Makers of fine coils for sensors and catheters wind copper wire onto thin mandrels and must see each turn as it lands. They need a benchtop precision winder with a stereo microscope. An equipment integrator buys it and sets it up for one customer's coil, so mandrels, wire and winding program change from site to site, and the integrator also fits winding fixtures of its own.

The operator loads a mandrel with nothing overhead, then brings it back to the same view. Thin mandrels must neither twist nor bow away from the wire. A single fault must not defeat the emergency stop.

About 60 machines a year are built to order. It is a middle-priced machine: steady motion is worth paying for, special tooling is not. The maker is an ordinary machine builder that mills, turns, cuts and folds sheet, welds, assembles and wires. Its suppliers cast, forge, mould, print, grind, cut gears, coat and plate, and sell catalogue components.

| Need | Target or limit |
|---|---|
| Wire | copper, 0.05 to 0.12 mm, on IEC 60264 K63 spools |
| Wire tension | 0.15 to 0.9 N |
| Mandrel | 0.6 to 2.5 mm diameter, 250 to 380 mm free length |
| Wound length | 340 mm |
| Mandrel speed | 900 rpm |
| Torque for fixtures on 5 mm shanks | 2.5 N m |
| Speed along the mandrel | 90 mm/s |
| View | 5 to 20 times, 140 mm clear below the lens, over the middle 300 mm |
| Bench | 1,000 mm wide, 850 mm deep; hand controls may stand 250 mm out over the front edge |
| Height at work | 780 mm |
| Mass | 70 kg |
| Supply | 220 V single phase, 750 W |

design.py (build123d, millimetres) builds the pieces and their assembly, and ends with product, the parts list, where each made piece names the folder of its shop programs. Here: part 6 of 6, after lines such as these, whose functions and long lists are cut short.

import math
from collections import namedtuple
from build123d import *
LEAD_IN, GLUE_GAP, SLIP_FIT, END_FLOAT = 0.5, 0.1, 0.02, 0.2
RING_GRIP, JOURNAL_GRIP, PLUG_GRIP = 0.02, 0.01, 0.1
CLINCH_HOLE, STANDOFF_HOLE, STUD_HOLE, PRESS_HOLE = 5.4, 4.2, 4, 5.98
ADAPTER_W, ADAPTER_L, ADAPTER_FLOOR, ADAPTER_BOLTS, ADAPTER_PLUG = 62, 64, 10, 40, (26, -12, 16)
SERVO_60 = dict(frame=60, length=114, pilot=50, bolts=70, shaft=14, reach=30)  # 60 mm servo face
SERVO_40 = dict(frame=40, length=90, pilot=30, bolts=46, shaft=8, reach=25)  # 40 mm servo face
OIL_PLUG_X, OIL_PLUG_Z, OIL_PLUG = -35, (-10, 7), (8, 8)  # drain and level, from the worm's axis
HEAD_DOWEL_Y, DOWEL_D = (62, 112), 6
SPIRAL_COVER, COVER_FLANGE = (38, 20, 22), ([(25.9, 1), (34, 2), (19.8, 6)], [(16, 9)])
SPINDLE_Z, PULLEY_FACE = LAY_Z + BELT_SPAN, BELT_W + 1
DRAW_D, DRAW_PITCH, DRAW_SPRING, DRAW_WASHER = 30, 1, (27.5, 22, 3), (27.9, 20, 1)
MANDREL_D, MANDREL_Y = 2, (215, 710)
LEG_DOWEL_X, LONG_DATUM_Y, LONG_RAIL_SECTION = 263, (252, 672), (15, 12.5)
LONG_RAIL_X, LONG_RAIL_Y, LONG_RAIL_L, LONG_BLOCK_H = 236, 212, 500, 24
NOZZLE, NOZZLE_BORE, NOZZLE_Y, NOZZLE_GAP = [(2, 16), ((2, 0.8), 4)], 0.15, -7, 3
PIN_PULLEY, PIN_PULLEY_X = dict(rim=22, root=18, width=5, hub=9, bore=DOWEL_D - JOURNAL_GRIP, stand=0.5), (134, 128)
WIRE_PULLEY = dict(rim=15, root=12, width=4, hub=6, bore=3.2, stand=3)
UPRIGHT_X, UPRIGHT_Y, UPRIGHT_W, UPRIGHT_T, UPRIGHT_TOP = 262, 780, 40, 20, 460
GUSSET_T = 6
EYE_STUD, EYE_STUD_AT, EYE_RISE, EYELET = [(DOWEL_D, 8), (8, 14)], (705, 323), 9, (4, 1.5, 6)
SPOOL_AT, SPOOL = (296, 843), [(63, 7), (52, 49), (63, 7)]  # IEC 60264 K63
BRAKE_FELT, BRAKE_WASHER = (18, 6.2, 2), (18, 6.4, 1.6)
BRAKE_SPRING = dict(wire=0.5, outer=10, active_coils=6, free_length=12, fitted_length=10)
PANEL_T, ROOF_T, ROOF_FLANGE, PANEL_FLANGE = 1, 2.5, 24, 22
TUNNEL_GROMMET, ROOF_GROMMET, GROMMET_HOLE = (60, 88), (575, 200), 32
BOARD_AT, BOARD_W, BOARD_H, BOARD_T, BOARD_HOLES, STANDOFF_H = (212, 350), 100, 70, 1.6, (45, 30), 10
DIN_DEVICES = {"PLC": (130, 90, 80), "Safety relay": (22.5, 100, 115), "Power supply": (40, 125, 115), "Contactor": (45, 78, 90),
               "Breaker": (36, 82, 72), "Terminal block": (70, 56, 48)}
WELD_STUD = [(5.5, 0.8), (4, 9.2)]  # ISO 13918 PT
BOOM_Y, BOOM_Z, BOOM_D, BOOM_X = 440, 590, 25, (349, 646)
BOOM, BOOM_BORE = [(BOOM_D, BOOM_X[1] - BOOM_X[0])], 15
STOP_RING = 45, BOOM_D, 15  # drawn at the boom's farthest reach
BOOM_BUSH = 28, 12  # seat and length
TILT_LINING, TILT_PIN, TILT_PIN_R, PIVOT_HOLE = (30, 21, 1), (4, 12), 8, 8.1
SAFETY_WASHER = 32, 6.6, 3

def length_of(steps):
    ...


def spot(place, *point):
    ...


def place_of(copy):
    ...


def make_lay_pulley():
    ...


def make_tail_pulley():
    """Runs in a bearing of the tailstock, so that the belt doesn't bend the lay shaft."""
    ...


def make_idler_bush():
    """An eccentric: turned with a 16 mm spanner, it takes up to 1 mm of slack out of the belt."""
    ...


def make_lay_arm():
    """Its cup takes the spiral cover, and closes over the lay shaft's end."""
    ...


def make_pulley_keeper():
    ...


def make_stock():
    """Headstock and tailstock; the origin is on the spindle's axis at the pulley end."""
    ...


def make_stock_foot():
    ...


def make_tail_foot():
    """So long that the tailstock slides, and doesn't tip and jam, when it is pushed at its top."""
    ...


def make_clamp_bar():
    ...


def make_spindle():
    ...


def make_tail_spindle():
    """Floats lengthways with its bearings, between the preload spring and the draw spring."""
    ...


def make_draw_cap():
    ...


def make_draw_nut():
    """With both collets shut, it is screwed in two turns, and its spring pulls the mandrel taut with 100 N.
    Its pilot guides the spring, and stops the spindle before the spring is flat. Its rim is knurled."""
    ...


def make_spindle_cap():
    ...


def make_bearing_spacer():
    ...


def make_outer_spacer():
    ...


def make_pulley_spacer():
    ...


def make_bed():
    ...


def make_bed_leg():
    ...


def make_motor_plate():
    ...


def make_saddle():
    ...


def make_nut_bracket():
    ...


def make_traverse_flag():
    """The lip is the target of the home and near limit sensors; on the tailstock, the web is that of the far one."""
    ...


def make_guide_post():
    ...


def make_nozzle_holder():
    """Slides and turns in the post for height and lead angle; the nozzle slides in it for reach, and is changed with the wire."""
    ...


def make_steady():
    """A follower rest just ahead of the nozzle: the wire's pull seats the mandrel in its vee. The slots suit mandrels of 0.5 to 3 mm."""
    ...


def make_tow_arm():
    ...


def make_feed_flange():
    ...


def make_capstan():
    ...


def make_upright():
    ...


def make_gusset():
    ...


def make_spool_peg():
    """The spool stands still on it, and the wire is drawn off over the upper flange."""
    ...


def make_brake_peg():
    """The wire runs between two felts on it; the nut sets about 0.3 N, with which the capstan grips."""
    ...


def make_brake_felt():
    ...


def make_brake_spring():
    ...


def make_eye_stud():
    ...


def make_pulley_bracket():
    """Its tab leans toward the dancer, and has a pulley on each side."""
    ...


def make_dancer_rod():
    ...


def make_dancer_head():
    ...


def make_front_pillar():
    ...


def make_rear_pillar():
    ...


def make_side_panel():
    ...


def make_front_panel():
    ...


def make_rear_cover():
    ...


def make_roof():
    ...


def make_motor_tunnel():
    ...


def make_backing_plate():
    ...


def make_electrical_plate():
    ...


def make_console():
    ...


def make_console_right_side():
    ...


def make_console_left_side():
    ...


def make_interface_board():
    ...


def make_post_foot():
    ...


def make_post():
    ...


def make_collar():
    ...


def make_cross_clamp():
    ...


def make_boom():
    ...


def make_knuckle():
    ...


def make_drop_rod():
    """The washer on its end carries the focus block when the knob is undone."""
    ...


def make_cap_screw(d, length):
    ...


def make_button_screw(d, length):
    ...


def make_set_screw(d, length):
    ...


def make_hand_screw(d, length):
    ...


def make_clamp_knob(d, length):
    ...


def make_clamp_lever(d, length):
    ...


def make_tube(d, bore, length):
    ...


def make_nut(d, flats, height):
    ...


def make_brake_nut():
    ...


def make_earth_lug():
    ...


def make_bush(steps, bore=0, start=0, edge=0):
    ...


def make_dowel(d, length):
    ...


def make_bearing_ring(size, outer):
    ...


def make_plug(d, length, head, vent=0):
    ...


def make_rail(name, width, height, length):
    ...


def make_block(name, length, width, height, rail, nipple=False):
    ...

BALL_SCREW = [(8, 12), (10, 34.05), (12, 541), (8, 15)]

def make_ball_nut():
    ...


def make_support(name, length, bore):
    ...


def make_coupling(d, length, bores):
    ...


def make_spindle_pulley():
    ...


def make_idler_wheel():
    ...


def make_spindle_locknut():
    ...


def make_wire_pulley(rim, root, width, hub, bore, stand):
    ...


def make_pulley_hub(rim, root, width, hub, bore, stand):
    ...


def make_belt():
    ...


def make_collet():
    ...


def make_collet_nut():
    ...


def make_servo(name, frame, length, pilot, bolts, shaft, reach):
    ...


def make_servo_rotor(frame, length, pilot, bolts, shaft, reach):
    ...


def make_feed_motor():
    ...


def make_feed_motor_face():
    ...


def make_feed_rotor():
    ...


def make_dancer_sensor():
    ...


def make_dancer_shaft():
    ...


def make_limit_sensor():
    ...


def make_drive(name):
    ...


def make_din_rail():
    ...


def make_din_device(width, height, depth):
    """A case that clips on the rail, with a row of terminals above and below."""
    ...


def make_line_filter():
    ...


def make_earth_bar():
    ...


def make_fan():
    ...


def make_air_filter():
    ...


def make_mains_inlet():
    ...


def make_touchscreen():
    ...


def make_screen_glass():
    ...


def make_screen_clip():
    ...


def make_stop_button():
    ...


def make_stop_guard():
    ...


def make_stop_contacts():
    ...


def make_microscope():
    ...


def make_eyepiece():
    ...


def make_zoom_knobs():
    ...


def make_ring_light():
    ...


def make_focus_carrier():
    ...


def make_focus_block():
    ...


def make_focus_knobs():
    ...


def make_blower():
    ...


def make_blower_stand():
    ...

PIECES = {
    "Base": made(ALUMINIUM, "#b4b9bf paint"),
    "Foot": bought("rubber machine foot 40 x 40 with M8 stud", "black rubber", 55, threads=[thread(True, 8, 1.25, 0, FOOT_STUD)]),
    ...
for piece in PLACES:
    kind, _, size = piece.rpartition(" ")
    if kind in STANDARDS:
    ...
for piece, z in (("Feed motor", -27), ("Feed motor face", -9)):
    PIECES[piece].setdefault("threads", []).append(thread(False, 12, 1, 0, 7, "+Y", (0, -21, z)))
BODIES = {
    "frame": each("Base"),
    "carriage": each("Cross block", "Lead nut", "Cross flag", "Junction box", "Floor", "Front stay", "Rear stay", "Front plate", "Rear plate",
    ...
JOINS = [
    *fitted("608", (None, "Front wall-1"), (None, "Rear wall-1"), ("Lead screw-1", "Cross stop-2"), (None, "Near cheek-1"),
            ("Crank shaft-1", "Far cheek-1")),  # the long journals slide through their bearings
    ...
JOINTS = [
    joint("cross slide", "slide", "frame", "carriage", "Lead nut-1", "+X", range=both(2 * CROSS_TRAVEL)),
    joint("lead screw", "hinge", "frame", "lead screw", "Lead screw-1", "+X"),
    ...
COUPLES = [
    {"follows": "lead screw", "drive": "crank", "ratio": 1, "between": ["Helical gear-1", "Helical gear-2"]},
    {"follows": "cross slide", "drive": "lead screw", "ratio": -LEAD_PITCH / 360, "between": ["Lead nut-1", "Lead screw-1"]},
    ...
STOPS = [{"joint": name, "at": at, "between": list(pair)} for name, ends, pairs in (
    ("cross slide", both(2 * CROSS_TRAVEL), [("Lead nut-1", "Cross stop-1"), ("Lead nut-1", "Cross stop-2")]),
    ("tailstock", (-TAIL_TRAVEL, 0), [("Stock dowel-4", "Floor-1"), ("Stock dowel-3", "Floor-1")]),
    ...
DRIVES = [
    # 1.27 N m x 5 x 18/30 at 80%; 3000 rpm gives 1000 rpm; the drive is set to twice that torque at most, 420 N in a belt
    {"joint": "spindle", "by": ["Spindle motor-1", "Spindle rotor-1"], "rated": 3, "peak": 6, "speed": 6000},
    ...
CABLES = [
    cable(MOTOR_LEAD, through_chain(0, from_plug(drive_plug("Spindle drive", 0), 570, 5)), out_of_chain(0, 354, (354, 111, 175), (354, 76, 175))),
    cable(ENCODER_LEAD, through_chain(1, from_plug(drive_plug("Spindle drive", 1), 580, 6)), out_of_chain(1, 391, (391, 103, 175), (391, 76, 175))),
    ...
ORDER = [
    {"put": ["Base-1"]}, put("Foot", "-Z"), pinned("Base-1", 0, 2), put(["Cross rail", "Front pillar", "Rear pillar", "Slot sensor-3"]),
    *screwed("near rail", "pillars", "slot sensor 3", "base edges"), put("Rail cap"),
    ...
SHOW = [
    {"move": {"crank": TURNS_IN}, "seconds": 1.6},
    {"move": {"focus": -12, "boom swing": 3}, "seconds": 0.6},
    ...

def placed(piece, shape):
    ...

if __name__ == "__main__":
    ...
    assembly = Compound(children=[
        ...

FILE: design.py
        *placed("Adapter plug", make_plug(ADAPTER_PLUG[2] + PLUG_GRIP, 5, 21)),  # Adapter plug
        *placed("Filler plug", make_plug(10, 10, 22, vent=3)),  # Filler plug
        *placed("Oil plug", make_set_screw(*OIL_PLUG)),  # Oil plug
        *placed("Spindle coupling", make_coupling(30, 32, (12, 14))),  # Spindle coupling
        *placed("Spindle motor", make_servo("Spindle motor", **SERVO_60)),  # Spindle motor
        *placed("Spindle rotor", make_servo_rotor(**SERVO_60)),  # Spindle rotor
        *placed("Head dowel", make_dowel(DOWEL_D, 16)),  # Head dowel
        *placed("Lay pulley", make_lay_pulley()),  # Lay pulley
        *placed("Tail pulley", make_tail_pulley()),  # Tail pulley
        *placed("Idler bush", make_idler_bush()),  # Idler bush
        *placed("Idler hub", make_tube(18, 15, PULLEY_FACE + 2)),  # Idler hub
        *placed("Idler wheel", make_idler_wheel()),  # Idler wheel
        *placed("Lay arm", make_lay_arm()),  # Lay arm
        *placed("Pulley keeper", make_pulley_keeper()),  # Pulley keeper
        *placed("Belt", make_belt()),  # Belt
        *placed("Stock", make_stock()),  # Stock
        *placed("Stock foot", make_stock_foot()),  # Stock foot
        *placed("Tail foot", make_tail_foot()),  # Tail foot
        *placed("Stock dowel", make_dowel(DOWEL_D, 24)),  # Stock dowel
        *placed("Clamp bar", make_clamp_bar()),  # Clamp bar
        *placed("Spindle", make_spindle()),  # Spindle
        *placed("Tail spindle", make_tail_spindle()),  # Tail spindle
        *placed("Draw cap", make_draw_cap()),  # Draw cap
        *placed("Draw nut", make_draw_nut()),  # Draw nut
        *placed("Draw washer", make_tube(*DRAW_WASHER)),  # Draw washer
        *placed("Draw spring", make_tube(*DRAW_SPRING)),  # Draw spring
        *placed("Spindle cap", make_spindle_cap()),  # Spindle cap
        *placed("Outer spacer", make_outer_spacer()),  # Outer spacer
        *placed("Wave spring", make_tube(27.5, 21, 1)),  # Wave spring
        *placed("Bearing spacer", make_bearing_spacer()),  # Bearing spacer
        *placed("Pulley spacer", make_pulley_spacer()),  # Pulley spacer
        *placed("Spindle pulley", make_spindle_pulley()),  # Spindle pulley
        *placed("Spindle locknut", make_spindle_locknut()),  # Spindle locknut
        *placed("Collet", make_collet()),  # Collet
        *placed("Collet nut", make_collet_nut()),  # Collet nut
        *placed("Mandrel", make_bush([(MANDREL_D, MANDREL_Y[1] - MANDREL_Y[0])])),  # Mandrel
        *placed("Bed", make_bed()),  # Bed
        *placed("Bed leg", make_bed_leg()),  # Bed leg
        *placed("Motor plate", make_motor_plate()),  # Motor plate
        *placed("Long rail", make_rail("Long rail", *LONG_RAIL_SECTION, LONG_RAIL_L)),  # Long rail
        *placed("Long block", make_block("Long block", 40, 34, LONG_BLOCK_H, LONG_RAIL_SECTION)),  # Long block
        *placed("Fixed support", make_support("Fixed support", 25, 10)),  # Fixed support
        *placed("Free support", make_support("Free support", 20, 8)),  # Free support
        *placed("Ball screw", make_bush(BALL_SCREW, edge=LEAD_IN)),  # Ball screw
        *placed("Ball nut", make_ball_nut()),  # Ball nut
        *placed("Ball screw locknut", make_nut(10, 16, 7)),  # Ball screw locknut
        *placed("Traverse coupling", make_coupling(25, 25, (8, 8))),  # Traverse coupling
        *placed("Traverse motor", make_servo("Traverse motor", **SERVO_40)),  # Traverse motor
        *placed("Traverse rotor", make_servo_rotor(**SERVO_40)),  # Traverse rotor
        *placed("Saddle", make_saddle()),  # Saddle
        *placed("Nut bracket", make_nut_bracket()),  # Nut bracket
        *placed("Guide post", make_guide_post()),  # Guide post
        *placed("Traverse flag", make_traverse_flag()),  # Traverse flag
        *placed("Tow arm", make_tow_arm()),  # Tow arm
        *placed("Limit sensor", make_limit_sensor()),  # Limit sensor
        *placed("Buffer", make_bush([(4, 6), (10, 8)], start=-6, edge=LEAD_IN)),  # Buffer
        *placed("Nozzle", make_bush(NOZZLE, NOZZLE_BORE)),  # Nozzle
        *placed("Nozzle holder", make_nozzle_holder()),  # Nozzle holder
        *placed("Steady", make_steady()),  # Steady

        *placed("Tension sensor", make_bush([(5, 7), (11, 8.95), (3, 6.1), (5, 1)], start=-7)),  # Tension sensor
        *placed("Tension roller", make_bush([(14, 2), (11.8, 2), (14, 2)], 3.06, 9)),  # Tension roller
        *placed("Feed flange", make_feed_flange()),  # Feed flange
        *placed("Capstan", make_capstan()),  # Capstan
        *placed("Feed motor", make_feed_motor()),  # Feed motor
        *placed("Feed motor face", make_feed_motor_face()),  # Feed motor face
        *placed("Feed rotor", make_feed_rotor()),  # Feed rotor
        *placed("Feed plug", make_bush([(12, 6), (14, 12), (13, 22), (9, 10)], start=-6, edge=1)),  # Feed plug
        *placed("Guide pin", make_dowel(DOWEL_D, 60)),  # Guide pin
        *placed("Eye stud", make_eye_stud()),  # Eye stud
        *placed("Eyelet", make_tube(*EYELET)),  # Eyelet
        *placed("Pin pulley hub", make_pulley_hub(**PIN_PULLEY)),  # Pin pulley hub
        *placed("Pin pulley", make_wire_pulley(**PIN_PULLEY)),  # Pin pulley
        *placed("Wire pulley hub", make_pulley_hub(**WIRE_PULLEY)),  # Wire pulley hub
        *placed("Wire pulley", make_wire_pulley(**WIRE_PULLEY)),  # Wire pulley
        *placed("Pulley bracket", make_pulley_bracket()),  # Pulley bracket
        *placed("Upright", make_upright()),  # Upright
        *placed("Gusset", make_gusset()),  # Gusset
        *placed("Wire eye", make_bush([(8, 1.5), (5.9, UPRIGHT_T + GUSSET_T)], 3, -1.5)),  # Wire eye
        *placed("Spool peg", make_spool_peg()),  # Spool peg
        *placed("Brake peg", make_brake_peg()),  # Brake peg
        *placed("Brake felt", make_brake_felt()),  # Brake felt
        *placed("Spool", make_bush(SPOOL, 11)),  # Spool
        *placed("Brake washer", make_tube(*BRAKE_WASHER)),  # Brake washer
        *placed("Brake spring", make_brake_spring()),  # Brake spring
        *placed("Brake nut", make_brake_nut()),  # Brake nut
        *placed("Dancer sensor", make_dancer_sensor()),  # Dancer sensor
        *placed("Dancer shaft", make_dancer_shaft()),  # Dancer shaft
        *placed("Dancer rod", make_dancer_rod()),  # Dancer rod
        *placed("Dancer head", make_dancer_head()),  # Dancer head
        *placed("Front pillar", make_front_pillar()),  # Front pillar
        *placed("Rear pillar", make_rear_pillar()),  # Rear pillar
        *placed("Front panel", make_front_panel()),  # Front panel
        *placed("Roof", make_roof()),  # Roof
        *placed("Side panel", make_side_panel()),  # Side panel
        *placed("Rear cover", make_rear_cover()),  # Rear cover
        *placed("Motor tunnel", make_motor_tunnel()),  # Motor tunnel
        *placed("Grommet", make_bush([(38, 2), (GROMMET_HOLE, PANEL_T), (38, 2)], 28, -2)),  # Grommet
        *placed("Roof grommet", make_bush([(38, 2), (GROMMET_HOLE, ROOF_T), (38, 2)], 28, -2)),  # Roof grommet
        *placed("Lamp grommet", make_bush([(18, 2), (14, PANEL_T), (18, 2)], 10, -2)),  # Lamp grommet
        *placed("Backing plate", make_backing_plate()),  # Backing plate
        *placed("Electrical plate", make_electrical_plate()),  # Electrical plate
        *placed("Spindle drive", make_drive("Spindle drive")),  # Spindle drive
        *placed("Traverse drive", make_drive("Traverse drive")),  # Traverse drive
        *placed("DIN rail", make_din_rail()),  # DIN rail
        *placed("PLC", make_din_device(*DIN_DEVICES["PLC"])),  # PLC
        *placed("Safety relay", make_din_device(*DIN_DEVICES["Safety relay"])),  # Safety relay
        *placed("Power supply", make_din_device(*DIN_DEVICES["Power supply"])),  # Power supply
        *placed("Contactor", make_din_device(*DIN_DEVICES["Contactor"])),  # Contactor
        *placed("Breaker", make_din_device(*DIN_DEVICES["Breaker"])),  # Breaker
        *placed("Terminal block", make_din_device(*DIN_DEVICES["Terminal block"])),  # Terminal block
        *placed("Line filter", make_line_filter()),  # Line filter
        *placed("Interface board", make_interface_board()),  # Interface board
        *placed("Standoff", make_tube(STANDOFF_HOLE, 3, STANDOFF_H)),  # Standoff
        *placed("Earth bar", make_earth_bar()),  # Earth bar
        *placed("Clinch stud", make_bush([(STUD_HOLE, 10)])),  # Clinch stud
        *placed("Weld stud", make_bush(WELD_STUD)),  # Weld stud
        *placed("Earth nut", make_nut(4, 7, 3.2)),  # Earth nut
        *placed("Nut M3", make_nut(3, 5.5, 2.4)),  # Nut M3
        *placed("Nut M4", make_nut(4, 7, 3.2)),  # Nut M4
        *placed("Earth lug", make_earth_lug()),  # Earth lug
        *placed("Toothed washer", make_tube(8, 4.3, 0.5)),  # Toothed washer
        *placed("Fan", make_fan()),  # Fan
        *placed("Air filter", make_air_filter()),  # Air filter
        *placed("Mains inlet", make_mains_inlet()),  # Mains inlet
        *placed("Console", make_console()),  # Console
        *placed("Console right side", make_console_right_side()),  # Console right side
        *placed("Console left side", make_console_left_side()),  # Console left side
        *placed("Touchscreen", make_touchscreen()),  # Touchscreen
        *placed("Screen glass", make_screen_glass()),  # Screen glass
        *placed("Screen clip", make_screen_clip()),  # Screen clip
        *placed("Stop button", make_stop_button()),  # Stop button
        *placed("Stop guard", make_stop_guard()),  # Stop guard
        *placed("Stop contacts", make_stop_contacts()),  # Stop contacts
        *placed("Reset button", make_bush([(16, 28), (20, 4), (16, 3)], start=-28, edge=1)),  # Reset button
        *placed("Reset nut", make_nut(16, 19, 3)),  # Reset nut
        *placed("Post foot", make_post_foot()),  # Post foot
        *placed("Collar", make_collar()),  # Collar
        *placed("Post", make_post()),  # Post
        *placed("Stop pin", make_dowel(DOWEL_D, 12)),  # Stop pin
        *placed("Tilt pin", make_dowel(*TILT_PIN)),  # Tilt pin
        *placed("Tilt lining", make_tube(*TILT_LINING)),  # Tilt lining
        *placed("Safety washer", make_tube(*SAFETY_WASHER)),  # Safety washer
        *placed("Boom bush", make_tube(BOOM_BUSH[0] + 0.08, BOOM_D + 0.06, BOOM_BUSH[1])),  # Boom bush
        *placed("Lever washer", make_tube(16, 8.4, 1.6)),  # Lever washer
        *placed("Cross clamp", make_cross_clamp()),  # Cross clamp
        *placed("Boom", make_boom()),  # Boom
        *placed("Knuckle", make_knuckle()),  # Knuckle
        *placed("Drop rod", make_drop_rod()),  # Drop rod
        *placed("Boom plug", make_bush([(BOOM_BORE + PLUG_GRIP, 10), (27, 8)], start=-10, edge=2)),  # Boom plug
        *placed("Stop ring", make_tube(*STOP_RING)),  # Stop ring
        *placed("Focus block", make_focus_block()),  # Focus block
        *placed("Focus carrier", make_focus_carrier()),  # Focus carrier
        *placed("Focus knobs", make_focus_knobs()),  # Focus knobs
        *placed("Microscope", make_microscope()),  # Microscope
        *placed("Eyepiece", make_eyepiece()),  # Eyepiece
        *placed("Zoom knobs", make_zoom_knobs()),  # Zoom knobs
        *placed("Ring light", make_ring_light()),  # Ring light
        *placed("Blower", make_blower()),  # Blower
        *placed("Blower stand", make_blower_stand()),  # Blower stand
        *placed("Bearing 608 inner", make_bearing_ring("608", False)),  # Bearing 608 inner
        *placed("Bearing 608 outer", make_bearing_ring("608", True)),  # Bearing 608 outer
        *placed("Bearing 6001 inner", make_bearing_ring("6001", False)),  # Bearing 6001 inner
        *placed("Bearing 6001 outer", make_bearing_ring("6001", True)),  # Bearing 6001 outer
        *placed("Bearing 6003 inner", make_bearing_ring("6003", False)),  # Bearing 6003 inner
        *placed("Bearing 6003 outer", make_bearing_ring("6003", True)),  # Bearing 6003 outer
        *placed("Bearing 6004 inner", make_bearing_ring("6004", False)),  # Bearing 6004 inner
        *placed("Bearing 6004 outer", make_bearing_ring("6004", True)),  # Bearing 6004 outer
        *placed("Bearing 6005 inner", make_bearing_ring("6005", False)),  # Bearing 6005 inner
        *placed("Bearing 6005 outer", make_bearing_ring("6005", True)),  # Bearing 6005 outer
        *placed("Bearing 6804 inner", make_bearing_ring("6804", False)),  # Bearing 6804 inner
        *placed("Bearing 6804 outer", make_bearing_ring("6804", True)),  # Bearing 6804 outer
        *placed("Clinch nut", make_bush([(CLINCH_HOLE, 0.9), (7.9, 2)], 4, -0.9)),  # Clinch nut
        *placed("Button screw M3x5", make_button_screw(3, 5)),  # Button screw M3x5
        *placed("Button screw M3x6", make_button_screw(3, 6)),  # Button screw M3x6
        *placed("Button screw M3x8", make_button_screw(3, 8)),  # Button screw M3x8
        *placed("Button screw M3x10", make_button_screw(3, 10)),  # Button screw M3x10
        *placed("Button screw M3x12", make_button_screw(3, 12)),  # Button screw M3x12
        *placed("Button screw M3x20", make_button_screw(3, 20)),  # Button screw M3x20
        *placed("Button screw M4x6", make_button_screw(4, 6)),  # Button screw M4x6
        *placed("Button screw M4x8", make_button_screw(4, 8)),  # Button screw M4x8
        *placed("Button screw M4x10", make_button_screw(4, 10)),  # Button screw M4x10
        *placed("Button screw M4x12", make_button_screw(4, 12)),  # Button screw M4x12
        *placed("Button screw M4x16", make_button_screw(4, 16)),  # Button screw M4x16
        *placed("Button screw M4x25", make_button_screw(4, 25)),  # Button screw M4x25
        *placed("Button screw M4x35", make_button_screw(4, 35)),  # Button screw M4x35
        *placed("Button screw M5x10", make_button_screw(5, 10)),  # Button screw M5x10
        *placed("Button screw M5x35", make_button_screw(5, 35)),  # Button screw M5x35
        *placed("Cap screw M3x6", make_cap_screw(3, 6)),  # Cap screw M3x6
        *placed("Cap screw M3x8", make_cap_screw(3, 8)),  # Cap screw M3x8
        *placed("Cap screw M3x12", make_cap_screw(3, 12)),  # Cap screw M3x12
        *placed("Cap screw M4x10", make_cap_screw(4, 10)),  # Cap screw M4x10
        *placed("Cap screw M4x12", make_cap_screw(4, 12)),  # Cap screw M4x12
        *placed("Cap screw M4x16", make_cap_screw(4, 16)),  # Cap screw M4x16
        *placed("Cap screw M4x25", make_cap_screw(4, 25)),  # Cap screw M4x25
        *placed("Cap screw M4x30", make_cap_screw(4, 30)),  # Cap screw M4x30
        *placed("Cap screw M5x12", make_cap_screw(5, 12)),  # Cap screw M5x12
        *placed("Cap screw M5x16", make_cap_screw(5, 16)),  # Cap screw M5x16
        *placed("Cap screw M5x20", make_cap_screw(5, 20)),  # Cap screw M5x20
        *placed("Cap screw M5x35", make_cap_screw(5, 35)),  # Cap screw M5x35
        *placed("Cap screw M6x16", make_cap_screw(6, 16)),  # Cap screw M6x16
        *placed("Cap screw M6x25", make_cap_screw(6, 25)),  # Cap screw M6x25
        *placed("Cap screw M10x30", make_cap_screw(10, 30)),  # Cap screw M10x30
        *placed("Clamp knob M8x20", make_clamp_knob(8, 20)),  # Clamp knob M8x20
        *placed("Clamp lever M8x16", make_clamp_lever(8, 16)),  # Clamp lever M8x16
        *placed("Clamp lever M8x40", make_clamp_lever(8, 40)),  # Clamp lever M8x40
        *placed("Hand screw M8x20", make_hand_screw(8, 20)),  # Hand screw M8x20
        *placed("Set screw M3x4", make_set_screw(3, 4)),  # Set screw M3x4
        *placed("Set screw M4x4", make_set_screw(4, 4)),  # Set screw M4x4
        *placed("Set screw M4x5", make_set_screw(4, 5)),  # Set screw M4x5
        *placed("Set screw M4x6", make_set_screw(4, 6)),  # Set screw M4x6
        *placed("Set screw M5x6", make_set_screw(5, 6)),  # Set screw M5x6
        *placed("Set screw M5x10", make_set_screw(5, 10)),  # Set screw M5x10
        *placed("Set screw M5x16", make_set_screw(5, 16)),  # Set screw M5x16
    ])

    product = {
        "name": "Benchtop precision winder with stereo microscope",
        "yearly": 60,
        "pieces": PIECES,
        "bodies": BODIES,
        "joins": JOINS,
        "joints": JOINTS,
        "couples": COUPLES,
        "stops": STOPS,
        "springs": [{"copy": copy, "from": [first, list(place_of(copy).position)], "to": [second, list(spot(place_of(copy), 0, 0, length))]}
                    for copy, first, second, length in (("Brake spring-1", "carriage", "carriage", BRAKE_SPRING["fitted_length"]),
                                                        ("Draw spring-1", "tailstock", "draw nut", DRAW_SPRING[2]),
                                                        ("Spiral cover-1", "tailstock", "carriage", SPIRAL_COVER[2]))],
        "drives": DRIVES,
        "tools": [{"on": "Collet nut-1", "at": list(spot(place_of("Collet nut-1"), 0, 0, 11.5)), "payload_kg": 0.5},
                  {"on": "Nozzle-1", "at": list(spot(place_of("Nozzle-1"), 0, 0, length_of(NOZZLE))), "payload_kg": 0.12}],
        "cables": CABLES,
        "order": ORDER,
        "show": SHOW,
        "edge": [-1, 0, 0],  # the crank box overhangs the bench
        "spec": {"grams": 55000, "volts": 220, "watts": 750},
    }
